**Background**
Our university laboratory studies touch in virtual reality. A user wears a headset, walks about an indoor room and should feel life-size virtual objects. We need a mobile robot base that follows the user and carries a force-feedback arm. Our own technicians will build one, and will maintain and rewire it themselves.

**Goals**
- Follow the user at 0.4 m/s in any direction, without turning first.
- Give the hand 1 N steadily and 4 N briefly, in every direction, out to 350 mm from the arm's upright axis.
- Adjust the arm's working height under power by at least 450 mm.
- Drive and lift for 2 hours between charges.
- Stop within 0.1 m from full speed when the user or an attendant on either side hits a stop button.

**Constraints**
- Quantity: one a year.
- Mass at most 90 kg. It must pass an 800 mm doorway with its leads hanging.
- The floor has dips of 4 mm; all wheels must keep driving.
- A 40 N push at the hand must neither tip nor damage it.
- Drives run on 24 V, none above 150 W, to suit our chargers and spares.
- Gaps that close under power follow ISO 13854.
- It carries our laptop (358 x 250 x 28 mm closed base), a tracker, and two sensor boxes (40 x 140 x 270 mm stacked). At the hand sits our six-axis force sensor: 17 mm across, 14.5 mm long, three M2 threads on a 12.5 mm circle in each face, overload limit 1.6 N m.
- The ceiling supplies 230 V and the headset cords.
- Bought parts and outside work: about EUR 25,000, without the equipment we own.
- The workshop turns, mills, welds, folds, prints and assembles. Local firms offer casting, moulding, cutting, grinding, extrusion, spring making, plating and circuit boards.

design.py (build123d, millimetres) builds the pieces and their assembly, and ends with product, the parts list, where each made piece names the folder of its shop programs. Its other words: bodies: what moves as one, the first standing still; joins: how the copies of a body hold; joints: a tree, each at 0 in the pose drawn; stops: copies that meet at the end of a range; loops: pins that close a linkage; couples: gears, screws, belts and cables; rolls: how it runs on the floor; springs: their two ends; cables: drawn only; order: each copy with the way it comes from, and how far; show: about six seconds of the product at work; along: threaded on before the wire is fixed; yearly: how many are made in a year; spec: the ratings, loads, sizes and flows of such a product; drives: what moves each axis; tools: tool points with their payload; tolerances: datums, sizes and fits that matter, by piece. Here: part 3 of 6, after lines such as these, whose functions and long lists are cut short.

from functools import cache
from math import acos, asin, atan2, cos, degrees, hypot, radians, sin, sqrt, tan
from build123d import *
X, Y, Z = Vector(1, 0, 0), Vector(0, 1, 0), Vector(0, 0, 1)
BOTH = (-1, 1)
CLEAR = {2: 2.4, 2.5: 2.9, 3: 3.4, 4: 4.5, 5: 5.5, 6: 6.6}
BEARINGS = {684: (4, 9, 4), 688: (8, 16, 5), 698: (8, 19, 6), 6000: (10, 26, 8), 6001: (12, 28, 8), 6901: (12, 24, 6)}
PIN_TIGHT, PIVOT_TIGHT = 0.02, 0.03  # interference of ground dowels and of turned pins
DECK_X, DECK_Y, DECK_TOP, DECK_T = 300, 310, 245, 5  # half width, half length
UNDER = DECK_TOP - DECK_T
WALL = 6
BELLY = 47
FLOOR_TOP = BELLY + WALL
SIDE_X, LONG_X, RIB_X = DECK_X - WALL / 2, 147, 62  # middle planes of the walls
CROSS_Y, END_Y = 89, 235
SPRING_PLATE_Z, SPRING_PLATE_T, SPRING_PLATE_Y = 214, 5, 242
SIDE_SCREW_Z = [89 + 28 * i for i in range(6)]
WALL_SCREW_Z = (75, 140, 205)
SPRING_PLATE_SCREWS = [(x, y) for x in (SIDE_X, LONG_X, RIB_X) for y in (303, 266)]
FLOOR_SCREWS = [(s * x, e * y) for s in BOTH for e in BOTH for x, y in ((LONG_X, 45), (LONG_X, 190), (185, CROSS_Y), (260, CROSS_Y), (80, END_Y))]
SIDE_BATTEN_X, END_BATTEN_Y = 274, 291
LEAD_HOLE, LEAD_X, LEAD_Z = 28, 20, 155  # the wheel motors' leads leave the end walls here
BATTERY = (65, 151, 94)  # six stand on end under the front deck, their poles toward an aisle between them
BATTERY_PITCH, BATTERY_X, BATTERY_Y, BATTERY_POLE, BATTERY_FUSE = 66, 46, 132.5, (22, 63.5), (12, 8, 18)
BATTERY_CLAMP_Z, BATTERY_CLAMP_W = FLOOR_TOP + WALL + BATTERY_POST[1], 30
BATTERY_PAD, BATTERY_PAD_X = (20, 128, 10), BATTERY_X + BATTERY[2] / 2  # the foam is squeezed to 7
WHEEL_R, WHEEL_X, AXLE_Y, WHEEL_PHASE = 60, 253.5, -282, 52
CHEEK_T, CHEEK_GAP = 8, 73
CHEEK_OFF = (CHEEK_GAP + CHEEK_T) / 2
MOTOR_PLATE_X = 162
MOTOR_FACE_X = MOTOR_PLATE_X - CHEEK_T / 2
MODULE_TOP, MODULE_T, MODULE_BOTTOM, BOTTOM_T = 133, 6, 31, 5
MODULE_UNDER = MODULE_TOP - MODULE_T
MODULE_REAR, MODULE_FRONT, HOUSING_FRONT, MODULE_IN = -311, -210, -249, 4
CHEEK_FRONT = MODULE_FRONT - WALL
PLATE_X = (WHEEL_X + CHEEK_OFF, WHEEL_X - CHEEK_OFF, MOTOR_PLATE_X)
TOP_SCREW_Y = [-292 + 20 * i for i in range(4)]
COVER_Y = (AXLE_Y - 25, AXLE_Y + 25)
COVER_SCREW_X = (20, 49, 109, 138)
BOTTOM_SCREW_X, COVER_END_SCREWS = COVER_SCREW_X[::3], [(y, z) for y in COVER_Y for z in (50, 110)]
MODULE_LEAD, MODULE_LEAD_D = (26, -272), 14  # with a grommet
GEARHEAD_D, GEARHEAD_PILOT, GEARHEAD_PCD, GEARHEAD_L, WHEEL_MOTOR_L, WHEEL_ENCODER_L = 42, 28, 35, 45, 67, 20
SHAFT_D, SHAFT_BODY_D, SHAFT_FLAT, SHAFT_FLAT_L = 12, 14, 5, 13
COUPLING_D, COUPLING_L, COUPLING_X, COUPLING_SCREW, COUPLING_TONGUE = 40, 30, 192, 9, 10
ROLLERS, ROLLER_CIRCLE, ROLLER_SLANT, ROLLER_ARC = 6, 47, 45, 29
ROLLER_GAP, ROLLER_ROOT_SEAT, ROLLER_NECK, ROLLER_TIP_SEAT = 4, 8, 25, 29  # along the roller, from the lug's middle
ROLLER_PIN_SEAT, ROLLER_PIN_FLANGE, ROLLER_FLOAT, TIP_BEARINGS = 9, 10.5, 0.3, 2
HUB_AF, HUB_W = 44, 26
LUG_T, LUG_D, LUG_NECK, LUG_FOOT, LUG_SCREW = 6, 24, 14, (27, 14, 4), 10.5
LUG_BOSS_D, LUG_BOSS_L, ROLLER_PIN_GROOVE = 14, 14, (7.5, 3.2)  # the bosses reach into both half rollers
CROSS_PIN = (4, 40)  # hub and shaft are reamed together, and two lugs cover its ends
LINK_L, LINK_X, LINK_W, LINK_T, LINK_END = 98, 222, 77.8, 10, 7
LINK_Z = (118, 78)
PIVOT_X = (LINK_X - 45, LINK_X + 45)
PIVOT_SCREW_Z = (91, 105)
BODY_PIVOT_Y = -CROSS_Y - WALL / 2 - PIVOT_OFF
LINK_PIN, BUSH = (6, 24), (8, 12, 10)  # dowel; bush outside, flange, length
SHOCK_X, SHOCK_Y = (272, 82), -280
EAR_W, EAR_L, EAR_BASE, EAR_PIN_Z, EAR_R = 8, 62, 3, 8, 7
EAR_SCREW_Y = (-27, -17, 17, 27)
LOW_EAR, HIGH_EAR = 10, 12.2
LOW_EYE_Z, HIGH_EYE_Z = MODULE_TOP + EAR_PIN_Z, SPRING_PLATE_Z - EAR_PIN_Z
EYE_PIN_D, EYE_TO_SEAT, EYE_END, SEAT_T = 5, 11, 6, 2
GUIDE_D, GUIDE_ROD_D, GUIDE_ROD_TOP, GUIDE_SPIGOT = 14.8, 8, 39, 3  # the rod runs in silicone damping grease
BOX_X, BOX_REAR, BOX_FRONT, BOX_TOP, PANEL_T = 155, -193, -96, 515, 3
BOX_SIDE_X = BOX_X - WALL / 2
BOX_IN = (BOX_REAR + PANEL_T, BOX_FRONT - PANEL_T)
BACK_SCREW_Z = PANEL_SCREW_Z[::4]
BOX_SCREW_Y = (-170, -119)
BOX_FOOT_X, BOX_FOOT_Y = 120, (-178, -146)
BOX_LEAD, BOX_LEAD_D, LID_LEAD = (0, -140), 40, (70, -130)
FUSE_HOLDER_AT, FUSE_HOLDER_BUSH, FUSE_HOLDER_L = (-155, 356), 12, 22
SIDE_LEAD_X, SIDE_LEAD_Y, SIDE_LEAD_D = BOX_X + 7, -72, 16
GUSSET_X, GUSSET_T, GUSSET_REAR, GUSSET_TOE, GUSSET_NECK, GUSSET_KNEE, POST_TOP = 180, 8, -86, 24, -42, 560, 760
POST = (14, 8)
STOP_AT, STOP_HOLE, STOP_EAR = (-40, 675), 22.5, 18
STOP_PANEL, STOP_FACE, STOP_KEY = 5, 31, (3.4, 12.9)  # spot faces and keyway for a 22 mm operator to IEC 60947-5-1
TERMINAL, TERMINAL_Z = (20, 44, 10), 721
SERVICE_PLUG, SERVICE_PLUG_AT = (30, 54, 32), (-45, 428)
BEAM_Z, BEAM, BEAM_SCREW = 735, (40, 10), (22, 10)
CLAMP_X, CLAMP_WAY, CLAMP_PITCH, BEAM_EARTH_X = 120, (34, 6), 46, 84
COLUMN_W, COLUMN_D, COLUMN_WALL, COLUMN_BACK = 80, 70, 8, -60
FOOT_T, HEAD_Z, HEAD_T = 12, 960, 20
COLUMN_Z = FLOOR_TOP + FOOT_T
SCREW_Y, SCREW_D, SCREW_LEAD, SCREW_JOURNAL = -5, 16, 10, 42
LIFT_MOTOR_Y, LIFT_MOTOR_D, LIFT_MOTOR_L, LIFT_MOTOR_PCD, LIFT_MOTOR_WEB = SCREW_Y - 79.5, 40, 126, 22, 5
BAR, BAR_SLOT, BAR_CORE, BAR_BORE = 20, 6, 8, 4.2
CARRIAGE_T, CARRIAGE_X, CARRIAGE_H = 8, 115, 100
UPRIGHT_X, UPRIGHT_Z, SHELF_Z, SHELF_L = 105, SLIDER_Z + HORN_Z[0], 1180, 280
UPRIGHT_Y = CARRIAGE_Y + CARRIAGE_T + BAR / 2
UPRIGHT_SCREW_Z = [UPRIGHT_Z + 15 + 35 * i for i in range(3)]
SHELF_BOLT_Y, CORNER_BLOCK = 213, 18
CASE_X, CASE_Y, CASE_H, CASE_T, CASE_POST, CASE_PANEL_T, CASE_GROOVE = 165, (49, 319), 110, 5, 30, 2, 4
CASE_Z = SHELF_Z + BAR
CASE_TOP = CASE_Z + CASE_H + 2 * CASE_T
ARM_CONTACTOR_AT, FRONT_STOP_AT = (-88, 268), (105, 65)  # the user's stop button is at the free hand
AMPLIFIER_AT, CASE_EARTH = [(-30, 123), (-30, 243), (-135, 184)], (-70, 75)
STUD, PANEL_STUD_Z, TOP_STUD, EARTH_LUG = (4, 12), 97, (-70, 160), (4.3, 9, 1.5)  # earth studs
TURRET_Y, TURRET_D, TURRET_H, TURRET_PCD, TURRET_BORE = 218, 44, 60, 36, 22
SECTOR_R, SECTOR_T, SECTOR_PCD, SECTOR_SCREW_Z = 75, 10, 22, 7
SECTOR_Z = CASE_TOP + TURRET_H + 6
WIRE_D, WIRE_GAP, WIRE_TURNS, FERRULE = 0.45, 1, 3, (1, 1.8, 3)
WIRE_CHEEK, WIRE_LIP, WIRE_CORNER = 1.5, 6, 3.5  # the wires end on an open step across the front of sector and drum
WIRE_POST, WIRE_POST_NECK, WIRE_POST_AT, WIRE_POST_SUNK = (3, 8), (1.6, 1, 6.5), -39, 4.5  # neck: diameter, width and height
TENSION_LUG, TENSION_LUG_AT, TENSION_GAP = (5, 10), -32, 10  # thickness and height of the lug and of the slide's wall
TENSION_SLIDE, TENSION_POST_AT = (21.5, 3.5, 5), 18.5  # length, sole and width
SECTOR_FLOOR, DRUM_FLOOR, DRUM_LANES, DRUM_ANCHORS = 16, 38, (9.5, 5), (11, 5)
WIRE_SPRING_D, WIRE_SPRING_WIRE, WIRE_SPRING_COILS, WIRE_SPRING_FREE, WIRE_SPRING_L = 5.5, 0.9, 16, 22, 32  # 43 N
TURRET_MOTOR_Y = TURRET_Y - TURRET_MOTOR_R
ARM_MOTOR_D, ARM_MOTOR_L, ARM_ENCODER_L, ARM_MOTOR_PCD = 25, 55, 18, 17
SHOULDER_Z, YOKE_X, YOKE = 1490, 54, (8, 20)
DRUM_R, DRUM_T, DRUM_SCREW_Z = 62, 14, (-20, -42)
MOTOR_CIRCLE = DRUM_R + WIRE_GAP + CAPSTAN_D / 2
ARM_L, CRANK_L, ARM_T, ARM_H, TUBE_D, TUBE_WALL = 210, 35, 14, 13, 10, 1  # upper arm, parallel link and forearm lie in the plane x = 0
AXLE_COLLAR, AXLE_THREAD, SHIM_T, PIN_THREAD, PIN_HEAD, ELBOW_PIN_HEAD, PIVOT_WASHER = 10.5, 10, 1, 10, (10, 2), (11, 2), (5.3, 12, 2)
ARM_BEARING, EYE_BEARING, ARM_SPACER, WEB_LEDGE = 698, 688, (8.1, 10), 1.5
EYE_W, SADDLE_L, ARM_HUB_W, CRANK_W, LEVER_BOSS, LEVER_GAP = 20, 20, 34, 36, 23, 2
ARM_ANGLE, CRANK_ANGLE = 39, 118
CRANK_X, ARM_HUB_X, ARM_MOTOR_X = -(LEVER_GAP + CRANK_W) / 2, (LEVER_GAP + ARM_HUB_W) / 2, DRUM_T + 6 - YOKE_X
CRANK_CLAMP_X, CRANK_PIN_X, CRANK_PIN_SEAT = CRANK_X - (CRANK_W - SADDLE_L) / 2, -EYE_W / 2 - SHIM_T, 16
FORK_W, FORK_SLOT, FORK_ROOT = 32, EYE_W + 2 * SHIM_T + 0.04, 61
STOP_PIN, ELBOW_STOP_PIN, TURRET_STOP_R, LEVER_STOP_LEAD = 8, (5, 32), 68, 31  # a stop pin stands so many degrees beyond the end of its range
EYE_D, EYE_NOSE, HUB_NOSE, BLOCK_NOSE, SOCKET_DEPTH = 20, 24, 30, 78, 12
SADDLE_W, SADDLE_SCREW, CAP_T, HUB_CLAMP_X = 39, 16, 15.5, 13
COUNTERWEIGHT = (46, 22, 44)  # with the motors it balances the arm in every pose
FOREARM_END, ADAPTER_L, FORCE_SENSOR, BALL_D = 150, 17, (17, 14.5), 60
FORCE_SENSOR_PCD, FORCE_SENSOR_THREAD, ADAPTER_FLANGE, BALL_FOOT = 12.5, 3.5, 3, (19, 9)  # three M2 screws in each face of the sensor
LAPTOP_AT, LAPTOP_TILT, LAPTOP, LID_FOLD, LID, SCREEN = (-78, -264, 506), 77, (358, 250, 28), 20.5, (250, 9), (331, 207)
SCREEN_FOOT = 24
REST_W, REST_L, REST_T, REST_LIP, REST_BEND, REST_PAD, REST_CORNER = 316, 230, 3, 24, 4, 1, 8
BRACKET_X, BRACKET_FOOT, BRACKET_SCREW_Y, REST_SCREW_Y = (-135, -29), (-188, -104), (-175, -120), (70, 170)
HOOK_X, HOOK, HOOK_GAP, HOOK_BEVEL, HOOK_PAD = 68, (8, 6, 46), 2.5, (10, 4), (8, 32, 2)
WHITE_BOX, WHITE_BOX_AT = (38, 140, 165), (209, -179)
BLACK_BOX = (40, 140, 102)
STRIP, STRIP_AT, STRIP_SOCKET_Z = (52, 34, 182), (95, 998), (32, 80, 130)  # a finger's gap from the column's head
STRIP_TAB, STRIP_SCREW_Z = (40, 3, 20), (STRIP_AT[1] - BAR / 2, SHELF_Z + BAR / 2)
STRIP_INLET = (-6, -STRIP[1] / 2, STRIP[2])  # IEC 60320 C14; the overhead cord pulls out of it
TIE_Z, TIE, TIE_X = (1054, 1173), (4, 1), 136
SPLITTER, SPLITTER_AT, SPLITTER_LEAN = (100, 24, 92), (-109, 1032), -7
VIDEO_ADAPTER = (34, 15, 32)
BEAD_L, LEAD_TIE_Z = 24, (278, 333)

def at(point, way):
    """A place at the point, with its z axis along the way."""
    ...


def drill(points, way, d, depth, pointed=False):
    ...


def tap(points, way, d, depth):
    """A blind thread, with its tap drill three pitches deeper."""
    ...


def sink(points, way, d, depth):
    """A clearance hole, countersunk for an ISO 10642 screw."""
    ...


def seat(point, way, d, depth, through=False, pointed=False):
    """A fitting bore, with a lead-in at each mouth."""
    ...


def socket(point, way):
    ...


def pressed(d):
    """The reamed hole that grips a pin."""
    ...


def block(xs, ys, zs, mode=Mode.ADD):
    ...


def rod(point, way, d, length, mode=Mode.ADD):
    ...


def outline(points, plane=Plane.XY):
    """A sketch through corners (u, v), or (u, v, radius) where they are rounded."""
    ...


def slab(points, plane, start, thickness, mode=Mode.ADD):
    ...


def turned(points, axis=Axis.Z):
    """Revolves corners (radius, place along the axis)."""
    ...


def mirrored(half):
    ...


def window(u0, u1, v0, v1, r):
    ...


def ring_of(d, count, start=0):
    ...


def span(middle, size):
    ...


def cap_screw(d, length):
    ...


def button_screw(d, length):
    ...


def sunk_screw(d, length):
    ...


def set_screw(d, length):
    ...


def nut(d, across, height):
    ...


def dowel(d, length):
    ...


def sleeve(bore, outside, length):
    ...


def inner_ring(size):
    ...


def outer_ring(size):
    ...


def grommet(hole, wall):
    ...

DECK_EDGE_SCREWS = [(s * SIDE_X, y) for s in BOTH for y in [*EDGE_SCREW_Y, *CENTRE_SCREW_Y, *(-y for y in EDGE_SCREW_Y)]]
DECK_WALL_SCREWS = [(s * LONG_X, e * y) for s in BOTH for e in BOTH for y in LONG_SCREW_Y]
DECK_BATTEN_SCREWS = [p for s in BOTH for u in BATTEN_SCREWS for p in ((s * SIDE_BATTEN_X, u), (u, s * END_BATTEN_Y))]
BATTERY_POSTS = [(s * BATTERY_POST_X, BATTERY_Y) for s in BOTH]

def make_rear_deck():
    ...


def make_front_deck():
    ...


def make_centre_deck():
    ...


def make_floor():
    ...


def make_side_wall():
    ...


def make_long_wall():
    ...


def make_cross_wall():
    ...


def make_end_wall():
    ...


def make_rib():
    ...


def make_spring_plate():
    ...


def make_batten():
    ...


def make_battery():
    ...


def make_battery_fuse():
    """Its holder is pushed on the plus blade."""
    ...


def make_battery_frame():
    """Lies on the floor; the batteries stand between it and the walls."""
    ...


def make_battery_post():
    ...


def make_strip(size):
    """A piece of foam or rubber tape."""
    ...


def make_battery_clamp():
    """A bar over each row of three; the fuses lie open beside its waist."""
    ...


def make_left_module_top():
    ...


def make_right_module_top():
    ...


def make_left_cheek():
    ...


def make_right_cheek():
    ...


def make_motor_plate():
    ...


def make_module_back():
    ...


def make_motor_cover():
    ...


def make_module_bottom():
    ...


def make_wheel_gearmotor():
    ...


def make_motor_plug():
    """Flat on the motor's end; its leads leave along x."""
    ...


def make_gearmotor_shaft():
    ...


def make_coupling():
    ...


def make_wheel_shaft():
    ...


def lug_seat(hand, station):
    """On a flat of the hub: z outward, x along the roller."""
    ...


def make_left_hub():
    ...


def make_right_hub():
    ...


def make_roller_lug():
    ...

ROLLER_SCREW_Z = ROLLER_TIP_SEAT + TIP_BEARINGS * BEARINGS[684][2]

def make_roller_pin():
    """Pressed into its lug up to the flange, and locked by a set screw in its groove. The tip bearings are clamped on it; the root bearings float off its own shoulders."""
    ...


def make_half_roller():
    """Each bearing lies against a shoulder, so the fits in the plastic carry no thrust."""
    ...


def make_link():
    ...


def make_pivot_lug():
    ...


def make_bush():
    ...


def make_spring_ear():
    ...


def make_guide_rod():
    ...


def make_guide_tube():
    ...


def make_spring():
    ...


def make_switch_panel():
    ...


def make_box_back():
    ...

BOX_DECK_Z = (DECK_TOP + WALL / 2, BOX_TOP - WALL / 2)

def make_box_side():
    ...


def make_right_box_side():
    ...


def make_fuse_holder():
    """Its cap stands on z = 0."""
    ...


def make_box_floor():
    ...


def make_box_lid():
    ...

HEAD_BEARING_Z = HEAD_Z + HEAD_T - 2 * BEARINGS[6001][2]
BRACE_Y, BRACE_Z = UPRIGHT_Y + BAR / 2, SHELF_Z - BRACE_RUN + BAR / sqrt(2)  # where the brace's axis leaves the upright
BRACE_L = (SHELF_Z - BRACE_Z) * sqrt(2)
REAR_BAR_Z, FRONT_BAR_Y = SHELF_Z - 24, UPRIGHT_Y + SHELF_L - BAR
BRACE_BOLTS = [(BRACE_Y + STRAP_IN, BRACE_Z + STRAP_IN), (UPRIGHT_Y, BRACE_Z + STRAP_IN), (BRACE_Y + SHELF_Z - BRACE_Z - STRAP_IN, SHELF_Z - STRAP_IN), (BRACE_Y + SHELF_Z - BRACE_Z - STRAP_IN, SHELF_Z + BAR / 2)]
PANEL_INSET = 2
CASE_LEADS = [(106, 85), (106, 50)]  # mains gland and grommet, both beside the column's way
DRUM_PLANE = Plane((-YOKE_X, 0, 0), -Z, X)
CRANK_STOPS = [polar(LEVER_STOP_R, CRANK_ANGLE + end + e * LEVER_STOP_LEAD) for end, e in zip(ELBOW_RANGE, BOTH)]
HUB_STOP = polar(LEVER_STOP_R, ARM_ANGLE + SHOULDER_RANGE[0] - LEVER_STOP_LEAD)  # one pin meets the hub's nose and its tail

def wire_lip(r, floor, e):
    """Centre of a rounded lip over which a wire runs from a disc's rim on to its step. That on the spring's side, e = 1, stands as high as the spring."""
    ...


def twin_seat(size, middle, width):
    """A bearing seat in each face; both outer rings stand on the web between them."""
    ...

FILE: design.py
def motor_lever(nose, middle, width, clamp_x):
    """A lever on the shoulder axle, along y, with a saddle for the motor at its tail."""
    tail, half = 0.5 - MOTOR_CIRCLE, ARM_H / 2
    with BuildSketch(Plane.YZ.offset(middle), mode=Mode.PRIVATE) as sketch:
        Polygon((tail, -SADDLE_W / 2), (tail + 14, -SADDLE_W / 2), (tail + 26, -half), (nose, -half), (nose, half), (tail + 26, half), (tail + 14, SADDLE_W / 2), (tail, SADDLE_W / 2), align=None)
        Circle(LEVER_BOSS / 2)
        fillet(sketch.vertices().filter_by(lambda v: abs(abs(v.Y) - half) < 0.01 and v.X < nose - 1), 6.5)
        with Locations((-MOTOR_CIRCLE, 0)):
            Circle(ARM_MOTOR_D / 2, mode=Mode.SUBTRACT)
    extrude(sketch.sketch, amount=width / 2, both=True)
    tap([(clamp_x, tail, e * SADDLE_SCREW) for e in BOTH], Y, 3, 8)


def tube_socket(y, way):
    seat((0, y, 0), way, TUBE_D + 0.05, SOCKET_DEPTH + 0.5, pointed=True)


@cache
def make_arm_hub():
    """Its nose reaches across the crank's boss, to hold the tube in the arm's plane."""
    with BuildPart() as part:
        motor_lever(HUB_NOSE, ARM_HUB_X, ARM_HUB_W, HUB_CLAMP_X)
        block((-ARM_T / 2, LEVER_GAP / 2), (LEVER_BOSS / 2 + 1.5, HUB_NOSE), span(0, ARM_H))
        twin_seat(ARM_BEARING, ARM_HUB_X, ARM_HUB_W)
        tube_socket(HUB_NOSE, -Y)
    return part.part


@cache
def make_elbow_crank():
    """Its boss passes between upper arm and link, so that one bearing stands close to their plane."""
    left, nose = CRANK_X - CRANK_W / 2, CRANK_L + ARM_H / 2 + 1
    with BuildPart() as part:
        motor_lever(nose, CRANK_CLAMP_X, SADDLE_L, CRANK_CLAMP_X)
        rod((left, 0, 0), X, LEVER_BOSS, CRANK_W)
        block((left, CRANK_PIN_X), (2 * CRANK_L - nose, nose), span(0, ARM_H))
        twin_seat(ARM_BEARING, CRANK_X, CRANK_W)
        drill([(left, CRANK_L, 0)], X, BEARINGS[EYE_BEARING][0], CRANK_W)
        drill([(left, CRANK_L, 0)], X, PIN_HEAD[0] + 0.5, CRANK_PIN_X - CRANK_PIN_SEAT - left)
    return part.part


def saddle_cap(length, thickness, width):
    slab([(-0.5, -width / 2), (-0.5, width / 2), (-thickness, width / 2, 1), (-thickness, -width / 2, 1)], Plane.YZ, -length / 2, length)
    drill([(-length / 2, 0, 0)], X, ARM_MOTOR_D, length)
    drill([(0, 0, e * SADDLE_SCREW) for e in BOTH], -Y, CLEAR[3], thickness)


@cache
def make_motor_cap():
    with BuildPart() as part:
        saddle_cap(SADDLE_L, CAP_T, SADDLE_W)
    return part.part


@cache
def make_counterweight():
    """It is also the cap of the shoulder's motor."""
    with BuildPart() as part:
        saddle_cap(*COUNTERWEIGHT)
        drill([(0, -CAP_T, e * SADDLE_SCREW) for e in BOTH], -Y, 6.5, COUNTERWEIGHT[1])
    return part.part


@cache
def make_rod_eye():
    with BuildPart() as part:
        with BuildSketch(Plane.YZ) as sketch:
            Circle(EYE_D / 2)
            Rectangle(EYE_NOSE, ARM_H, align=(Align.MAX, Align.CENTER))
            fillet(sketch.vertices().filter_by(lambda v: -EYE_D < v.X < 0), 5)
        extrude(amount=EYE_W / 2, both=True)
        twin_seat(EYE_BEARING, 0, EYE_W)
        tube_socket(-EYE_NOSE, Y)
    return part.part


@cache
def make_elbow_block():
    """A fork round the eyes of upper arm and link. The pin between them meets one eye at each end of the range."""
    slot, half, end = FORK_SLOT / 2, FORK_W / 2, ARM_H / 2 + 1
    with BuildPart() as part:
        slab(mirrored([(slot, -FORK_ROOT, 4), (slot, end), (half, end, 1), (half, -FORK_ROOT - 3, 6), (ARM_T / 2, -BLOCK_NOSE)]), Plane.XY, -ARM_H / 2, ARM_H)
        for y, d in ((0, BEARINGS[EYE_BEARING][0]), (-CRANK_L / 2, pressed(ELBOW_STOP_PIN[0])), (-CRANK_L, BEARINGS[EYE_BEARING][0])):
            seat((-half, y, 0), X, d, FORK_W)
        tube_socket(-BLOCK_NOSE, Y)
    return part.part


def pin_end(r, journal):
    """The end of a journal, and the M5 thread beyond it."""
    end = journal + PIN_THREAD
    return [(r, journal - 0.3), (r - 0.3, journal), (2.5, journal), (2.5, end - 0.5), (2, end), (0, end)]


@cache
def make_pivot_pin():
    """Pressed through the crank below z = 0 up to its head; its nut clamps the eye's inner rings on the journal."""
    r, head = BEARINGS[EYE_BEARING][0] / 2, -CRANK_PIN_SEAT - PIN_HEAD[1]
    tight = r + PIVOT_TIGHT / 2
    with BuildPart() as part:
        turned([(0, head), (PIN_HEAD[0] / 2, head), (PIN_HEAD[0] / 2, -CRANK_PIN_SEAT), (tight, -CRANK_PIN_SEAT), (tight, -1), (r, -0.5), *pin_end(r, SHIM_T + EYE_W - 0.5)])
    return part.part


@cache
def make_elbow_pin():
    """Pushed through fork and eye; its nut draws the cheeks on to the inner rings."""
    r, (head, t) = BEARINGS[EYE_BEARING][0] / 2 - 0.005, ELBOW_PIN_HEAD
    with BuildPart() as part:
        turned([(0, -t), (head / 2, -t), (head / 2, 0), (r, 0), *pin_end(r, FORK_W - 0.5)])
    return part.part


TUBE_IN, FOREARM_IN = EYE_NOSE - SOCKET_DEPTH, BLOCK_NOSE - SOCKET_DEPTH


def make_upper_arm_tube():
    return sleeve(TUBE_D - 2 * TUBE_WALL, TUBE_D, ARM_L - TUBE_IN - HUB_NOSE + SOCKET_DEPTH)


def make_parallel_tube():
    return sleeve(TUBE_D - 2 * TUBE_WALL, TUBE_D, ARM_L - 2 * TUBE_IN)


def make_forearm_tube():
    return sleeve(TUBE_D - 2 * TUBE_WALL, TUBE_D, FOREARM_END - FOREARM_IN)


FORCE_SENSOR_SCREWS = ring_of(FORCE_SENSOR_PCD, 3, 90)


@cache
def make_sensor_adapter():
    r, neck, spigot = FORCE_SENSOR[0] / 2, FORCE_SENSOR_PCD / 2 - 2, TUBE_D / 2 - TUBE_WALL - 0.03
    with BuildPart() as part:
        turned([(0, -12), (spigot - 0.4, -12), (spigot, -11.5), (spigot, 0), (neck, 0), (neck, ADAPTER_L - ADAPTER_FLANGE), (r, ADAPTER_L - ADAPTER_FLANGE), (r, ADAPTER_L), (0, ADAPTER_L)])
        drill([(x, y, ADAPTER_L) for x, y in FORCE_SENSOR_SCREWS], -Z, CLEAR[2], ADAPTER_FLANGE)
    return part.part


@cache
def make_force_sensor():
    d, h = FORCE_SENSOR
    with BuildPart() as part:
        rod((0, 0, 0), Z, d, h)
        for z, way in ((0, Z), (h, -Z)):
            drill([(x, y, z) for x, y in FORCE_SENSOR_SCREWS], way, 2, FORCE_SENSOR_THREAD)
    return part.part


BALL_NECK = ARM_L - FOREARM_END - ADAPTER_L - FORCE_SENSOR[1]


@cache
def make_grip_ball():
    with BuildPart() as part:
        Sphere(BALL_D / 2)
        Sphere(BALL_D / 2 - 2, mode=Mode.SUBTRACT)
        rod((0, 0, -BALL_NECK), Z, *BALL_FOOT)
        split(bisect_by=Plane.XY.offset(-BALL_NECK))
        drill([(x, y, -BALL_NECK) for x, y in FORCE_SENSOR_SCREWS], Z, CLEAR[2], BALL_FOOT[1])
        drill([(x, y, 0) for x, y in FORCE_SENSOR_SCREWS], Z, 5, BALL_D)  # way in for the screws, way out for the powder
    return part.part


# ---------------------------------------------------------------- laptop rest and accessories

LAPTOP_PLACE = Pos(LAPTOP_AT) * Rot(LAPTOP_TILT, 0, 0)

REST_PLACE = LAPTOP_PLACE * Pos(0, -REST_PAD, 0)
LID_PLANE = Plane(Pos(0, LAPTOP[1] - 2, 11) * Rot(LID_FOLD, 0, 0))
REST_BACK = -LAPTOP[2] - REST_T
LAPTOP_PORTS = [(-1, 190), (-1, 222), (1, 228), (1, 190), (1, 160)]  # side, and place up the edge: video, three USB, power
KEY_ROWS = [[1.25, 1, 1, 1, 5.25, 1.25, 1.25], [2.25] + [1] * 10 + [2.75], [1.75] + [1] * 11 + [2.25], [1.5] + [1] * 12 + [1.5], [1] * 13 + [2]]
KEY_PITCH, ARROW_KEYS = 19, [(95, 95), (114, 95), (133, 95), (114, 110)]


@cache
def make_laptop():
    w, l, t = LAPTOP
    with BuildPart() as part:
        slab([(6, -t), (l, -t), (l, 0), (0, 0, 2), (0, 6 - t)], Plane.YZ, -w / 2, w)
        slab(window(*span(0, w), 0, LID[0], 3), LID_PLANE, -LID[1], LID[1])
        rod((-w / 2, l - 2, 1), X, 14, w)  # hinge
        slab(window(*span(0, SCREEN[0]), SCREEN_FOOT, SCREEN_FOOT + SCREEN[1], 0.5), LID_PLANE, -1.5, 1.5, Mode.SUBTRACT)
        block(span(0, 15 * KEY_PITCH + 4), (96, 221), (-3, 0), Mode.SUBTRACT)  # keyboard well
        block(span(ARROW_KEYS[1][0], 3 * KEY_PITCH + 4), (87, 96), (-3, 0), Mode.SUBTRACT)
        with BuildSketch(Plane.XY.offset(-3)):
            for row, keys in enumerate(KEY_ROWS):
                for i, key in enumerate(keys):
                    with Locations(((sum(keys[:i]) + key / 2 - 7.5) * KEY_PITCH, 108 + KEY_PITCH * row)):
                        Rectangle(key * KEY_PITCH - 3, KEY_PITCH - 3)
            with Locations(*ARROW_KEYS):
                Rectangle(KEY_PITCH - 3, 12)
            with Locations((-53, 214)):
                Rectangle(176, 9)  # status lamps
            with Locations((0, 200)):
                with GridLocations(17.8, 0, 16, 1):
                    Rectangle(15, 10)
            for x, size in ((116, (15, 10)), (64, (14, 6))):  # page keys, volume keys
                with Locations((x, 213)):
                    with GridLocations(17.8, 0, 3, 1):
                        Rectangle(*size)
        extrude(amount=2.8)
        rod((-14, 136.5, -3), Z, 7, 3.5)  # pointing stick
        block(span(138, 14), span(232, 14), (-1, 0), Mode.SUBTRACT)
        block(span(138, 11), span(232, 11), (-1, 0))  # power button
        block(span(0, 100), (4, 8), (-1, 0), Mode.SUBTRACT)  # slot of the lid's latch
        block(span(0, w), (223, 224), (-0.5, 0), Mode.SUBTRACT)  # seam of the hinge cover
        slab(window(-9, 9, LID[0] - 13, LID[0] - 5, 2), LID_PLANE, -0.6, 0.6, Mode.SUBTRACT)
        drill([LID_PLANE.from_local_coords((0, LID[0] - 9, 0))], -LID_PLANE.z_dir, 3.5, 1.5)  # camera
        for s in BOTH:
            block(span(s * 162, 28), (82, 221), (-0.8, 0), Mode.SUBTRACT)  # speaker grilles
        for y0, y1 in ((22, 37), (39, 77), (79, 94)):
            block(span(-14, 66), (y0, y1), (-1, 0), Mode.SUBTRACT)  # touch pad and its keys
        for x, ys in ((-14, (22, 37)), (-23, (79, 94)), (-5, (79, 94))):
            block(span(x, 1), ys, (-1, 0))
        for s, y in LAPTOP_PORTS:
            socket((s * w / 2, y, -t / 2), -s * X)
    return part.part


@cache
def make_laptop_screen():
    with BuildPart() as part:
        slab(window(*span(0, SCREEN[0]), SCREEN_FOOT, SCREEN_FOOT + SCREEN[1], 0.5), LID_PLANE, -1.5, 1)
    return part.part


@cache
def make_laptop_rest():
    with BuildPart() as part:
        slab([(REST_L, REST_BACK), (REST_L, -LAPTOP[2]), (0, -LAPTOP[2], REST_BEND), (0, REST_LIP), (-REST_T, REST_LIP), (-REST_T, REST_BACK, REST_BEND + REST_T)], Plane.YZ, -REST_W / 2, REST_W)
        fillet(part.edges().filter_by(Axis.Y).group_by(Axis.Z)[-1], REST_CORNER)
        sink([(x - LAPTOP_AT[0], y, -LAPTOP[2]) for x in BRACKET_X for y in REST_SCREW_Y], -Z, 3, REST_T)
        drill([(s * HOOK_X, 0, HOOK_GAP + HOOK[1] / 2) for s in BOTH], -Y, CLEAR[3], REST_T)
    return part.part


def on_rest(y):
    """A point of the rest's back face, so far up from its lip."""
    return (REST_PLACE * Pos(-LAPTOP_AT[0], y, REST_BACK)).position


@cache
def make_rest_bracket():
    low, high = on_rest(REST_SCREW_Y[0] - 20), on_rest(REST_SCREW_Y[1] + 25)
    with BuildPart() as part:
        slab([(BRACKET_FOOT[0], BOX_TOP), (BRACKET_FOOT[1], BOX_TOP), (high.Y + 18, high.Z), (high.Y, high.Z), (low.Y, low.Z)], Plane.YZ, -WALL / 2, WALL)
        tap([(0, y, BOX_TOP) for y in BRACKET_SCREW_Y], Z, 3, 8)
        tap([on_rest(y) for y in REST_SCREW_Y], -Plane(LAPTOP_PLACE).z_dir, 3, 8)
    return part.part


@cache
def make_rest_hook():
    w, t, l = HOOK
    with BuildPart() as part:
        slab([(0, 0), (l - HOOK_BEVEL[0], 0), (l, HOOK_BEVEL[1], 0.8), (l, t, 0.8), (0, t)], Plane.YZ, -w / 2, w)
        tap([(0, 0, t / 2)], Y, 3, 8)
    return part.part


@cache
def make_lip_mat():
    with BuildPart() as part:
        add(make_strip((REST_W - 16, 13, REST_PAD)))
        with BuildSketch(Plane.XY.offset(REST_PAD)):
            with GridLocations(18, 0, 17, 1):
                Rectangle(1.5, 13)
        extrude(amount=1)
    return part.part


@cache
def make_plug(width, thick, length, neck=8):
    """A plug's hood along z, with its tongue in the socket below z = 0."""
    with BuildPart() as part:
        slab(mirrored([(width / 2, 0), (width / 2, 0.65 * length, 2), (neck / 2 + 1, length)]), Plane.XZ, -thick / 2, thick)
        rod((0, 0, length), Z, neck, 10)
        rod((0, 0, 0), -Z, 6, 5.5)
        if width > 30:
            for s in BOTH:
                rod((s * (width / 2 - 3.5), 0, 0.6 * length), Z, 5, 0.5 * length)  # thumb screws
    return part.part


@cache
def make_mains_plug():
    with BuildPart() as part:
        turned([(0, -14), (18.5, -14), (18.5, 4), (15, 14, 3), (0, 14)])
        slab([(-11, 0), (11, 0), (7, 34), (-7, 34)], Plane.XY, 3, 14)
        rod((0, 34, 10), Y, 10, 14)
    return part.part


@cache
def make_socket_strip():
    w, t, l = STRIP
    with BuildPart() as part:
        slab(window(*span(0, w), 0, l, 8), Plane.XZ, 0, t)
        slab(window(*span(0, STRIP_TAB[0]), -STRIP_TAB[2], l + STRIP_TAB[2], 4), Plane.XZ, 0, STRIP_TAB[1])
        drill([(UPRIGHT_X - STRIP_AT[0], 0, z - STRIP_AT[1]) for z in STRIP_SCREW_Z], -Y, CLEAR[5], STRIP_TAB[1])
        drill([(0, -t, z) for z in STRIP_SOCKET_Z], Y, 37, 14)
        socket(STRIP_INLET, -Z)
    return part.part


@cache
def make_cable_tie():
    """Round the socket strip, the right upright and the cables beside them."""
    left, rear, seam = STRIP_AT[0] - STRIP[0] / 2, UPRIGHT_Y - BAR / 2 - STRIP[1], UPRIGHT_Y - BAR / 2
    inside = outline([(left, rear), (TIE_X, rear), (TIE_X, seam), *[(x, seam + BAR) for x in span(UPRIGHT_X, BAR - 1.2)[::-1]], (left, seam)])
    with BuildPart() as part:
        with BuildSketch():
            offset(inside, TIE[1])
            add(inside, mode=Mode.SUBTRACT)
        extrude(amount=TIE[0] / 2, both=True)
    return part.part


SPLITTER_PORTS = [(-1, 26), (1, 12), (1, -27)]


@cache
def make_video_splitter():
    w, t, h = SPLITTER
    with BuildPart() as part:
        slab(window(*span(0, w), 0, t, 2), Plane.XY, -h / 2, h)
        for s, z in SPLITTER_PORTS:
            socket((s * w / 2, t / 2, z), -s * X)
        with BuildSketch(Plane.XZ):
            for x, length in ((-36, 3), (-27, 6)):
                with Locations((x, 0)):
                    with GridLocations(0, 6, 1, 14):
                        Rectangle(length, 1.5)
        extrude(amount=-1.5, mode=Mode.SUBTRACT)  # vents
        slab(window(*span(t / 2, 8), *span(-9, 17), 2), Plane.YZ, -w / 2 - 5, 5)  # spare socket
        for e in BOTH:
            rod((-w / 2, t / 2, -9 + e * 12.5), -X, 5, 5)
    return part.part


@cache
def make_video_adapter():
    w, t, l = VIDEO_ADAPTER
    with BuildPart() as part:
        slab(mirrored([(w / 2, 0), (w / 2, 10), (w / 2 - 6, 10), (w / 2 - 6, l - 8), (w / 2, l - 8), (w / 2, l)]), Plane.XZ, -t / 2, t)
        rod((0, 0, 0), -Z, 6, 5.5)
        socket((0, 0, l), -Z)
        for s in BOTH:
            rod((s * (w / 2 - 3), 0, 10), Z, 5, 9)  # thumb screws
    return part.part


@cache
def make_sensor_interface():
    w, l, h = WHITE_BOX
    with BuildPart() as part:
        slab(window(*span(0, w), 0, h, 2), Plane.XZ, -l / 2, l)
        for z in (32, h - 8):
            rod((0, -l / 2, z), -Y, 5, 1.2)  # screws of the end plate
        for z in (14, 112):
            socket((0, -l / 2, z), Y)
    return part.part


@cache
def make_acquisition_box():
    w, l, h = BLACK_BOX
    with BuildPart() as part:
        slab(window(*span(0, w), 0, h, 4), Plane.XZ, -l / 2, l)
        slab(window(*span(0, w - 5), 2.5, h - 2.5, 2), Plane.XZ, l / 2 - 4, 4, Mode.SUBTRACT)
        socket((0, 4 - l / 2, 45), Y)
        for y in span(0, l - 40):
            for z in (20, h - 20):
                rod((-w / 2, y, z), -X, 5, 1.2)  # screws of the shell
    return part.part


@cache
def make_small_unit(size):
    w, l, h = size
    with BuildPart() as part:
        slab(window(*span(0, w), *span(0, l), 2), Plane.XY, 0, h)
    return part.part


# ---------------------------------------------------------------- places

ENDS = (Rot(0, 0, 0), Rot(0, 0, 180))
CORNERS = [(end, s) for end in ENDS for s in BOTH]
CORNER_NAMES = ("rear left", "rear right", "front right", "front left")


def corners(places):
    """The places of one corner, given for its side s, at all four corners."""
    return [end * place for end, s in CORNERS for place in places(s)]


def outward(s):
    return Rot(0, 0, 90 - 90 * s)


def facing(points, way):
    return [at(p, way) for p in points]


WHEELS = corners(lambda s: [Pos(s * WHEEL_X, AXLE_Y, WHEEL_R) * Rot(WHEEL_PHASE, 0, 0)])
AXLES = [wheel * outward(s) for wheel, (_, s) in zip(WHEELS, CORNERS)]
WHEEL_BEARINGS = [axle * at((e * CHEEK_GAP / 2, 0, 0), e * X) for axle in AXLES for e in BOTH]
LUGS = [wheel * lug_seat(s, i) for wheel, (_, s) in zip(WHEELS, CORNERS) for i in range(ROLLERS)]
HALVES = [lug * Pos(0, 0, ROLLER_CIRCLE - HUB_AF / 2) * Rot(0, 90 * e, 0) for lug in LUGS for e in BOTH]
ROLLER_TIPS = [half * Pos(0, 0, ROLLER_TIP_SEAT + i * BEARINGS[684][2]) for half in HALVES for i in range(TIP_BEARINGS)]
LINKS = corners(lambda s: [Pos(s * LINK_X, BODY_PIVOT_Y - LINK_L / 2, z) for z in LINK_Z])
LINK_ENDS = [link * at((u * LINK_W / 2, v * LINK_L / 2, 0), u * X) for link in LINKS for v in BOTH for u in BOTH]
LOW_EYES = corners(lambda s: [Pos(s * x, SHOCK_Y, LOW_EYE_Z) for x in SHOCK_X])
HIGH_EYES = [eye * Pos(0, 0, HIGH_EYE_Z - LOW_EYE_Z) for eye in LOW_EYES]
LOW_EARS = [eye * Pos(e * LOW_EAR, 0, -EAR_PIN_Z) for eye in LOW_EYES for e in BOTH]
HIGH_EARS = [eye * Pos(e * HIGH_EAR, 0, EAR_PIN_Z) * Rot(180, 0, 0) for eye in HIGH_EYES for e in BOTH]
ON_PANEL = lambda x, z: Pos(x, BOX_REAR, z) * Rot(90, 0, 0)
ON_BACK = lambda x, z: Pos(x, BOX_IN[1], z) * Rot(90, 0, 0)
TERMINAL_PLACE = Pos(GUSSET_X, GUSSET_REAR - POST[1], TERMINAL_Z) * Rot(90, 0, 0)
SERVICE_PLACE = Pos(-GUSSET_X - GUSSET_T / 2, *SERVICE_PLUG_AT) * Rot(0, 0, -90) * Rot(90, 0, 0)
STOP_BUTTONS = [Location(Plane((s * (GUSSET_X + STOP_PANEL / 2), *STOP_AT), Z, s * X)) for s in BOTH]
STOP_BUTTONS += [Location(Plane((FRONT_STOP_AT[0], CASE_Y[1] - PANEL_INSET, CASE_Z + CASE_T + FRONT_STOP_AT[1]), Z, Y))]
FUSE_HOLDER = at((BOX_X, *FUSE_HOLDER_AT), X)
HEAD_TOP = HEAD_Z + HEAD_T
LIFT_MOTOR = Pos(0, LIFT_MOTOR_Y, HEAD_TOP - LIFT_MOTOR_WEB) * Rot(0, 0, 180)
BRACE_PLACE = Pos(0, BRACE_Y, BRACE_Z) * Rot(-45, 0, 0)
CROSS_BARS = [place * Rot(0, 90, 0) for place in (Pos(0, UPRIGHT_Y, REAR_BAR_Z), Pos(0, FRONT_BAR_Y, SHELF_Z + BAR / 2), BRACE_PLACE * Pos(0, 0, BRACE_L / 2))]
SHOULDER = Pos(0, TURRET_Y, SHOULDER_Z)
ARM = SHOULDER * Rot(ARM_ANGLE, 0, 0)
CRANK = SHOULDER * Rot(CRANK_ANGLE - 180, 0, 0)
ROD = CRANK * Pos(0, CRANK_L, 0) * Rot(ARM_ANGLE - CRANK_ANGLE + 180, 0, 0)
FOREARM = ARM * Pos(0, ARM_L, 0) * Rot(CRANK_ANGLE - ARM_ANGLE, 0, 0)
DOWN_FOREARM = lambda y: FOREARM * at((0, -y, 0), -Y)
ARM_MOTORS = [Pos(0, TURRET_MOTOR_Y, CASE_TOP + TURRET_H)] + [lever * at((ARM_MOTOR_X, -MOTOR_CIRCLE, 0), -X) for lever in (ARM, CRANK)]
LEVERS, LEVER_W = [ARM * Pos(ARM_HUB_X, 0, 0), CRANK * Pos(CRANK_X, 0, 0)], (ARM_HUB_W, CRANK_W)
SADDLES = [lever * Pos(x, -MOTOR_CIRCLE, 0) for lever, x in ((ARM, HUB_CLAMP_X), (CRANK, CRANK_CLAMP_X))]
WEB = lambda width, size=ARM_BEARING: width - 2 * BEARINGS[size][2]
EYE_WEB = WEB(EYE_W, EYE_BEARING)
LEVER_BEARINGS = [lever * at((e * WEB(width) / 2, 0, 0), e * X) for lever, width in zip(LEVERS, LEVER_W) for e in BOTH]
EYES = [ARM * Pos(0, ARM_L, 0), ROD * Pos(0, ARM_L, 0), ROD * Rot(180, 0, 0)]
EYE_BEARINGS = [eye * at((e * EYE_WEB / 2, 0, 0), e * X) for eye in EYES for e in BOTH]
ELBOW_PINS, PIVOT_PIN = [eye * at((-FORK_W / 2, 0, 0), X) for eye in EYES[:2]], ROD * at((CRANK_PIN_X, 0, 0), X)
PIVOT_SHIMS = [eye * at((e * EYE_W / 2, 0, 0), e * X) for eye in EYES[:2] for e in BOTH] + [PIVOT_PIN]
PIVOT_WASHERS = [pin * Pos(0, 0, FORK_W) for pin in ELBOW_PINS] + [PIVOT_PIN * Pos(0, 0, SHIM_T + EYE_W)]
# For each drive wire: the plane of its anchors, the disc's radius, the step's floor, the angle of the capstan, and how far beside that plane it runs on the rim
WIRES = [(Pos(0, TURRET_Y, SECTOR_Z + SECTOR_T / 2), SECTOR_R, SECTOR_FLOOR, 270, 0),
         *[(SHOULDER * Location(DRUM_PLANE.offset(anchor)), DRUM_R, DRUM_FLOOR, angle + 90, lane - anchor) for anchor, lane, angle in zip(DRUM_ANCHORS, DRUM_LANES, (ARM_ANGLE + 180, CRANK_ANGLE))]]
TENSION_SCREWS = [disc * at((TENSION_LUG_AT, floor + WIRE_POST_NECK[2], 0), -X) for disc, _, floor, _, _ in WIRES]
TENSION_SLIDES = [disc * Pos(TENSION_LUG_AT + TENSION_LUG[0] + TENSION_GAP, floor, 0) for disc, _, floor, _, _ in WIRES]
WIRE_POSTS = [disc * at((WIRE_POST_AT, floor - WIRE_POST_SUNK, 0), Y) for disc, _, floor, _, _ in WIRES] + [slide * at((TENSION_POST_AT, 0, 0), Y) for slide in TENSION_SLIDES]
WIRE_SPRINGS = [slide * at((TENSION_POST_AT + WIRE_POST[0] / 2, WIRE_POST_NECK[2], 0), X) for slide in TENSION_SLIDES]


def wire_end(i, e):
    """Where a wire's loop hangs on the fixed post or, for e = 1, on the spring; z points to the lip."""
    disc, r, floor, _, _ = WIRES[i]
    loop = WIRE_SPRINGS[i] * Pos(0, 0, WIRE_SPRING_L) if e > 0 else disc * Pos(WIRE_POST_AT - WIRE_POST_NECK[0] / 2, floor - WIRE_POST_SUNK + WIRE_POST_NECK[2])
    lip = disc * Pos(wire_lip(r, floor, e) + (e, WIRE_LIP + WIRE_D / 2))
    return at(loop.position, lip.position - loop.position)


ENCODER_X, ARM_MOTOR_END = MOTOR_FACE_X - GEARHEAD_L - WHEEL_MOTOR_L - WHEEL_ENCODER_L, ARM_MOTOR_L + ARM_ENCODER_L
WHEEL_PLUGS = corners(lambda s: [Location(Plane((s * ENCODER_X, AXLE_Y, WHEEL_R), Z, -s * X))])
LIFT_PLUG = Location(Plane(LIFT_MOTOR.position - Z * LIFT_MOTOR_L, -Y, -Z))
ARM_PLUGS = [ARM_MOTORS[0] * Location(Plane((0, 0, -ARM_MOTOR_END), -X, -Z)), *[lever * Location(Plane((ARM_MOTOR_X + ARM_MOTOR_END, -MOTOR_CIRCLE, 0), way, X)) for lever, way in ((ARM, Z), (CRANK, -Z))]]
TURRET_BEARINGS = [Pos(0, TURRET_Y, CASE_TOP + z) for z in (0, TURRET_H - BEARINGS[6001][2])]
HEAD_BEARINGS = [Pos(0, SCREW_Y, HEAD_BEARING_Z + i * BEARINGS[6001][2]) for i in (0, 1)]
FOOT_BEARING = Pos(0, SCREW_Y, COLUMN_Z - BEARINGS[6000][2])
STOP_PINS = [*[SHOULDER * at((-YOKE_X, y, z), X) for y, z in CRANK_STOPS], SHOULDER * at((YOKE_X - 28, *HUB_STOP), X)]
BATTERIES = [Location(Plane((s * (BATTERY_X + BATTERY[2]), BATTERY_Y + i * BATTERY_PITCH, FLOOR_TOP + BATTERY[1] / 2), -s * Y, -s * X)) for s in BOTH for i in (-1, 0, 1)]
UPRIGHT_BOLTS = [at((s * UPRIGHT_X, BRACE_Y, z), Y) for s in BOTH for z in UPRIGHT_SCREW_Z]
CROSS_BAR_BOLTS = [p * at((0, 0, s * CARRIAGE_X), s * Z) for s in BOTH for p in CROSS_BARS]
CORNER_BLOCKS = [Pos(s * (UPRIGHT_X - BAR / 2), UPRIGHT_Y, REAR_BAR_Z - BAR) * outward(-s) for s in BOTH]
CORNER_BOLTS = [p * at((-BAR, 0, 0), -X) for p in CORNER_BLOCKS]
FRAME_NUTS = [at((s * (CARRIAGE_X - BAR), y, z), -s * X) for s in BOTH for y, z in BRACE_BOLTS] + [at((s * UPRIGHT_X, SHELF_BOLT_Y, SHELF_Z), -Z) for s in BOTH] + [at((UPRIGHT_X, BRACE_Y, STRIP_SCREW_Z[0]), Y)]
STRIP_SCREWS = [at((UPRIGHT_X, UPRIGHT_Y - BAR / 2 - STRIP_TAB[1], z), -Y) for z in STRIP_SCREW_Z]
LEAD_PLACES = [at((x, CASE_Y[0] + PANEL_INSET, CASE_Z + CASE_T + z), Y) for x, z in CASE_LEADS]
EARTHS = [Pos(*CASE_EARTH, CASE_Z + CASE_T), at((BEAM_EARTH_X, COLUMN_BACK, BEAM_Z), Y)]
CASE_SIDES = [(-CASE_X, sum(CASE_Y) / 2, X), (CASE_X, sum(CASE_Y) / 2, -X), (0, CASE_Y[0], Y), (0, CASE_Y[1], -Y)]
STUDS = [at(Vector(x, y, CASE_Z + CASE_T + PANEL_STUD_Z) + way * PANEL_INSET, way) for x, y, way in CASE_SIDES] + [at((*TOP_STUD, CASE_TOP), -Z)]
BONDS = [place * Pos(0, 0, wall) for place, wall in zip(STUDS, [CASE_PANEL_T] * 4 + [CASE_T])]
SPLITTER_PLACE = Pos(SPLITTER_AT[0], BRACE_Y, SPLITTER_AT[1]) * Rot(0, SPLITTER_LEAN, 0)
SPLITTER_PLUGS = [SPLITTER_PLACE * Location(Plane((s * SPLITTER[0] / 2, SPLITTER[1] / 2, z), Z, s * X)) for s, z in SPLITTER_PORTS]
HEADSET_PLUGS = [p * Pos(0, 0, VIDEO_ADAPTER[2]) for p in SPLITTER_PLUGS[1:]]
LAPTOP_PLUGS = [LAPTOP_PLACE * Location(Plane((s * LAPTOP[0] / 2, y, -LAPTOP[2] / 2), Y, s * X)) for s, y in LAPTOP_PORTS]
STRIP_PLACE = Pos(STRIP_AT[0], UPRIGHT_Y - BAR / 2, STRIP_AT[1])
INLET_PLUG = STRIP_PLACE * Pos(STRIP_INLET)
MAINS_PLUGS = [Pos(STRIP_AT[0], UPRIGHT_Y - BAR / 2 - STRIP[1], STRIP_AT[1] + z) * Rot(90, 0, 0) * Rot(0, 0, 180 + turn) for z, turn in zip(STRIP_SOCKET_Z, (35, 35, 80))]
BOX_PLUG = lambda z, y=0: Location(Plane((WHITE_BOX_AT[0], WHITE_BOX_AT[1] - WHITE_BOX[1] / 2 + y, DECK_TOP + z), Z, -Y))
SENSOR_PLUGS = [BOX_PLUG(14), BOX_PLUG(112), BOX_PLUG(WHITE_BOX[2] + 45, 4)]
VIDEO_LOW, USB_LOW, USB_HIGH = ((-322, -207, 680), (-350, -215, 630)), ((-318, -200, 715), (-360, -220, 670)), ((-295, -200, 965), (-255, -200, 1000))  # the legs of two cables that carry ferrite beads
BEADS = [at((Vector(a) + Vector(b)) / 2, Vector(b) - Vector(a)) * Pos(0, 0, -BEAD_L / 2) for a, b in (VIDEO_LOW, USB_LOW, USB_HIGH)]

if __name__ == "__main__":
    assembly = Compound(children=[
        Pos(0, 0, BELLY) * make_floor(),  # Floor-1
        *[Pos(s * LONG_X, 0, 0) * make_long_wall() for s in BOTH],  # Long wall
        *[p * make_cross_wall() for p in corners(lambda s: [Pos(0, -CROSS_Y, 0) * outward(s)])],  # Cross wall
        *[end * Pos(0, -END_Y, 0) * make_end_wall() for end in ENDS],  # End wall
        *[Pos(s * SIDE_X, 0, 0) * make_side_wall() for s in BOTH],  # Side wall
        *[p * cap_screw(3, 12) for p in facing([(x, y, BELLY) for x, y in FLOOR_SCREWS], -Z)],  # Floor screw
        *[at((s * (LONG_X - WALL / 2), e * CROSS_Y, z), -s * X) * cap_screw(3, 12) for s in BOTH for e in BOTH for z in WALL_SCREW_Z],  # Cross wall screw
        *[at((s * (LONG_X + WALL / 2), e * END_Y, z), s * X) * cap_screw(3, 12) for s in BOTH for e in BOTH for z in WALL_SCREW_Z],  # End wall screw
        *[at((s * DECK_X, e * CROSS_Y, z), s * X) * cap_screw(3, 12) for s in BOTH for e in BOTH for z in SIDE_SCREW_Z],  # Side wall screw
        *[p * make_spring_plate() for p in corners(lambda s: [Pos(0, 0, SPRING_PLATE_Z + SPRING_PLATE_T / 2) * Rot(0, 90 - 90 * s, 0)])],  # Spring plate
        *[p * make_rib() for p in corners(lambda s: [Pos(s * RIB_X, 0, 0) * Rot(0, 0, 180)])],  # Rib
        *[p * cap_screw(3, 12) for p in corners(lambda s: facing([(s * x, -y, SPRING_PLATE_Z) for x, y in SPRING_PLATE_SCREWS], -Z))],  # Spring plate screw
        *[Pos(s * SIDE_BATTEN_X, 0, UNDER) * Rot(0, 0, 90) * make_batten() for s in BOTH],  # Batten
        *[Pos(0, e * END_BATTEN_Y, UNDER) * make_batten() for e in BOTH],  # Batten
        Pos(0, 0, UNDER) * make_rear_deck(),  # Rear deck-1
        Pos(0, 0, UNDER) * make_centre_deck(),  # Centre deck-1
        Pos(0, 0, UNDER) * make_front_deck(),  # Front deck-1
        *[Pos(x, y, DECK_TOP) * cap_screw(3, 12) for x, y in DECK_EDGE_SCREWS],  # Deck edge screw
        *[Pos(x, y, DECK_TOP) * sunk_screw(3, 12) for x, y in DECK_WALL_SCREWS],  # Deck wall screw
        *[Pos(x, y, DECK_TOP) * cap_screw(4, 16) for x, y in DECK_BATTEN_SCREWS],  # Batten screw
        Pos(-SIDE_LEAD_X, SIDE_LEAD_Y, UNDER) * grommet(SIDE_LEAD_D, DECK_T),  # Deck grommet-1
        *[p * grommet(LEAD_HOLE, WALL) for p in corners(lambda s: [at((s * LEAD_X, -END_Y - WALL / 2, LEAD_Z), Y)])],  # Wall grommet
        *[p * make_battery() for p in BATTERIES],  # Battery
        *[p * Pos(*BATTERY_POLE, BATTERY[2]) * make_battery_fuse() for p in BATTERIES],  # Battery fuse
        Pos(0, 0, FLOOR_TOP) * make_battery_frame(),  # Battery frame-1
        *[Pos(x, y, FLOOR_TOP + WALL) * make_battery_post() for x, y in BATTERY_POSTS],  # Battery post
        *[at((x, y, BELLY), -Z) * cap_screw(5, 20) for x, y in BATTERY_POSTS],  # Battery post screw
        *[Pos(s * BATTERY_PAD_X, BATTERY_Y, BATTERY_CLAMP_Z - BATTERY_PAD[2]) * make_strip(BATTERY_PAD) for s in BOTH],  # Battery pad
        Pos(0, 0, BATTERY_CLAMP_Z) * make_battery_clamp(),  # Battery clamp-1
        *[Pos(x, y, BATTERY_CLAMP_Z + WALL) * cap_screw(5, 16) for x, y in BATTERY_POSTS],  # Battery clamp screw

        *[wheel * make_left_hub() for wheel in WHEELS[0::2]],  # Left hub
        *[wheel * make_right_hub() for wheel in WHEELS[1::2]],  # Right hub
        *[axle * make_wheel_shaft() for axle in AXLES],  # Wheel shaft
        *[wheel * Pos(0, 0, -CROSS_PIN[1] / 2) * dowel(*CROSS_PIN) for wheel in WHEELS],  # Cross pin
        *[lug * make_roller_lug() for lug in LUGS],  # Roller lug
        *[lug * Pos(e * LUG_SCREW, 0, LUG_FOOT[2]) * cap_screw(3, 10) for lug in LUGS for e in BOTH],  # Lug screw, thread lock
        *[half * make_roller_pin() for half in HALVES[1::2]],  # Roller pin
        *[lug * Pos(0, 0, ROLLER_CIRCLE - HUB_AF / 2 + ROLLER_PIN_GROOVE[0] / 2 + 6) * set_screw(3, 6) for lug in LUGS],  # Roller pin screw, thread lock
        *[half * make_half_roller() for half in HALVES],  # Half roller
        *[half * Pos(0, 0, ROLLER_ROOT_SEAT) * inner_ring(688) for half in HALVES],  # Root bearing inner ring
        *[half * Pos(0, 0, ROLLER_ROOT_SEAT) * outer_ring(688) for half in HALVES],  # Root bearing outer ring
        *[p * inner_ring(684) for p in ROLLER_TIPS],  # Tip bearing inner ring
        *[p * outer_ring(684) for p in ROLLER_TIPS],  # Tip bearing outer ring

        *[half * Pos(0, 0, ROLLER_SCREW_Z) * button_screw(2.5, 6) for half in HALVES],  # Roller screw, thread lock
        *[p * inner_ring(6901) for p in WHEEL_BEARINGS],  # Wheel bearing inner ring
        *[p * outer_ring(6901) for p in WHEEL_BEARINGS],  # Wheel bearing outer ring
        *[axle * Pos(COUPLING_X - WHEEL_X, 0, 0) * make_coupling() for axle in AXLES],  # Coupling
        *[axle * Pos(COUPLING_X - WHEEL_X + e * COUPLING_SCREW, 0, SHAFT_FLAT + 12) * set_screw(5, 12) for axle in AXLES for e in BOTH],  # Coupling screw, thread lock
        *[axle * Pos(MOTOR_FACE_X - WHEEL_X, 0, 0) * make_gearmotor_shaft() for axle in AXLES],  # Gearmotor shaft
        *[p * make_wheel_gearmotor() for p in corners(lambda s: [Pos(s * MOTOR_FACE_X, AXLE_Y, WHEEL_R) * outward(s)])],  # Wheel gearmotor
        *[p * make_motor_plug() for p in WHEEL_PLUGS + [LIFT_PLUG] + ARM_PLUGS],  # Motor plug
        *[p * cap_screw(4, 16) for p in corners(lambda s: facing([(s * (MOTOR_FACE_X + CHEEK_T), AXLE_Y + y, WHEEL_R + z) for y, z in ring_of(GEARHEAD_PCD, 4, 45)], s * X))],  # Gearmotor screw
        *[p * make_left_cheek() for p in corners(lambda s: [Pos(s * WHEEL_X - CHEEK_OFF, 0, 0)])],  # Left cheek
        *[p * make_right_cheek() for p in corners(lambda s: [Pos(s * WHEEL_X + CHEEK_OFF, 0, 0)])],  # Right cheek
        *[p * make_motor_plate() for p in corners(lambda s: [Pos(s * MOTOR_PLATE_X, 0, 0)])],  # Motor plate
        *[end * Pos(0, 0, MODULE_UNDER) * make_left_module_top() for end in ENDS],  # Left module top
        *[end * Pos(0, 0, MODULE_UNDER) * make_right_module_top() for end in ENDS],  # Right module top
        *[p * cap_screw(4, 14) for p in corners(lambda s: [Pos(s * x, y, MODULE_TOP) for x in PLATE_X for y in TOP_SCREW_Y])],  # Module top screw
        *[p * grommet(MODULE_LEAD_D, MODULE_T) for p in corners(lambda s: [Pos(s * MODULE_LEAD[0], MODULE_LEAD[1], MODULE_UNDER)])],  # Module grommet
        *[p * make_motor_cover() for p in corners(lambda s: [Pos(0, y, 0) * outward(s) for y in COVER_Y])],  # Motor cover
        *[p * cap_screw(3, 12) for p in corners(lambda s: [Pos(s * x, y, MODULE_TOP) for x in COVER_SCREW_X for y in COVER_Y])],  # Cover screw
        *[p * button_screw(3, 16) for p in corners(lambda s: facing([(s * (MOTOR_FACE_X + CHEEK_T), y, z) for y, z in COVER_END_SCREWS], s * X))],  # Cover end screw
        *[p * make_module_bottom() for p in corners(lambda s: [Pos(0, AXLE_Y, MODULE_BOTTOM) * outward(s)])],  # Module bottom
        *[p * cap_screw(3, 12) for p in corners(lambda s: facing([(s * x, y, MODULE_BOTTOM) for x in BOTTOM_SCREW_X for y in COVER_Y], -Z))],  # Module bottom screw
        *[p * make_module_back() for p in corners(lambda s: [Pos(0, MODULE_FRONT - WALL / 2, 0) * outward(s)])],  # Module back
        *[p * cap_screw(4, 14) for p in corners(lambda s: facing([(s * x, MODULE_FRONT, z) for x in PLATE_X for z in PIVOT_SCREW_Z], Y))],  # Module back screw

        *[link * make_link() for link in LINKS],  # Link
        *[p * Pos(0, 0, -13) * dowel(*LINK_PIN) for p in LINK_ENDS],  # Link pin
        *[p * Pos(0, 0, 1.1) * make_bush() for p in LINK_ENDS],  # Link bush
        *[p * make_pivot_lug() for p in corners(lambda s: [Pos(s * LINK_X + u * (PIVOT_X[1] - LINK_X), BODY_PIVOT_Y + (v - 1) * LINK_L / 2, 0) * Rot(0, 0, 90 + 90 * v) for v in BOTH for u in BOTH])],  # Pivot lug
        *[p * cap_screw(5, 16) for p in corners(lambda s: facing([(s * x, CHEEK_FRONT, z) for x in PIVOT_X for z in PIVOT_SCREW_Z], -Y))],  # Module pivot screw
        *[p * cap_screw(5, 16) for p in corners(lambda s: facing([(s * x, WALL / 2 - CROSS_Y, z) for x in PIVOT_X for z in PIVOT_SCREW_Z], Y))],  # Body pivot screw
        *[ear * make_spring_ear() for ear in LOW_EARS + HIGH_EARS],  # Spring ear
        *[ear * Pos(0, y, EAR_BASE) * cap_screw(3, 8) for ear in LOW_EARS + HIGH_EARS for y in EAR_SCREW_Y],  # Ear screw
        *[eye * at((-14, 0, 0), X) * dowel(EYE_PIN_D, 28) for eye in LOW_EYES],  # Lower eye pin
        *[eye * at((-16, 0, 0), X) * dowel(EYE_PIN_D, 32) for eye in HIGH_EYES],  # Upper eye pin
        *[eye * make_guide_rod() for eye in LOW_EYES],  # Guide rod
        *[eye * make_guide_tube() for eye in HIGH_EYES],  # Guide tube
        *[eye * Pos(0, 0, GUIDE_ROD_TOP) * button_screw(5, 8) for eye in LOW_EYES],  # Droop screw, thread lock
        *[eye * Pos(0, 0, EYE_TO_SEAT) * make_spring() for eye in LOW_EYES[0::2]],  # Outer spring
        *[eye * Pos(0, 0, EYE_TO_SEAT) * make_spring() for eye in LOW_EYES[1::2]],  # Inner spring

        Pos(0, 0, BOX_DECK_Z[0]) * make_box_floor(),  # Box floor-1
        *[Pos(s * BOX_FOOT_X, y, DECK_TOP + WALL) * cap_screw(4, 12) for s in BOTH for y in BOX_FOOT_Y],  # Box floor screw
        Pos(-BOX_SIDE_X, 0, 0) * make_box_side(),  # Box side-1
        Pos(BOX_SIDE_X, 0, 0) * make_right_box_side(),  # Right box side-1
        FUSE_HOLDER * make_fuse_holder(),  # Fuse holder-1
        FUSE_HOLDER * Pos(0, 0, -WALL - 2.5) * nut(FUSE_HOLDER_BUSH, 14, 2.5),  # Fuse holder nut-1
        Pos(0, 0, BOX_DECK_Z[1]) * make_box_lid(),  # Box lid-1
        Pos(*LID_LEAD, BOX_TOP - WALL) * grommet(BOX_LEAD_D, WALL),  # Lid grommet-1
        Pos(*BOX_LEAD, UNDER) * grommet(BOX_LEAD_D, DECK_T + WALL),  # Floor grommet-1
        *[at((s * BOX_X, y, z), s * X) * button_screw(3, 12) for z in BOX_DECK_Z for s in BOTH for y in BOX_SCREW_Y],  # Box side screw
        Pos(0, BOX_IN[1], 0) * make_box_back(),  # Box back-1
        *[at((s * BOX_SIDE_X, BOX_FRONT, z), Y) * button_screw(3, 10) for s in BOTH for z in BACK_SCREW_Z],  # Box back screw
        Pos(0, BOX_REAR, 0) * make_switch_panel(),  # Switch panel-1
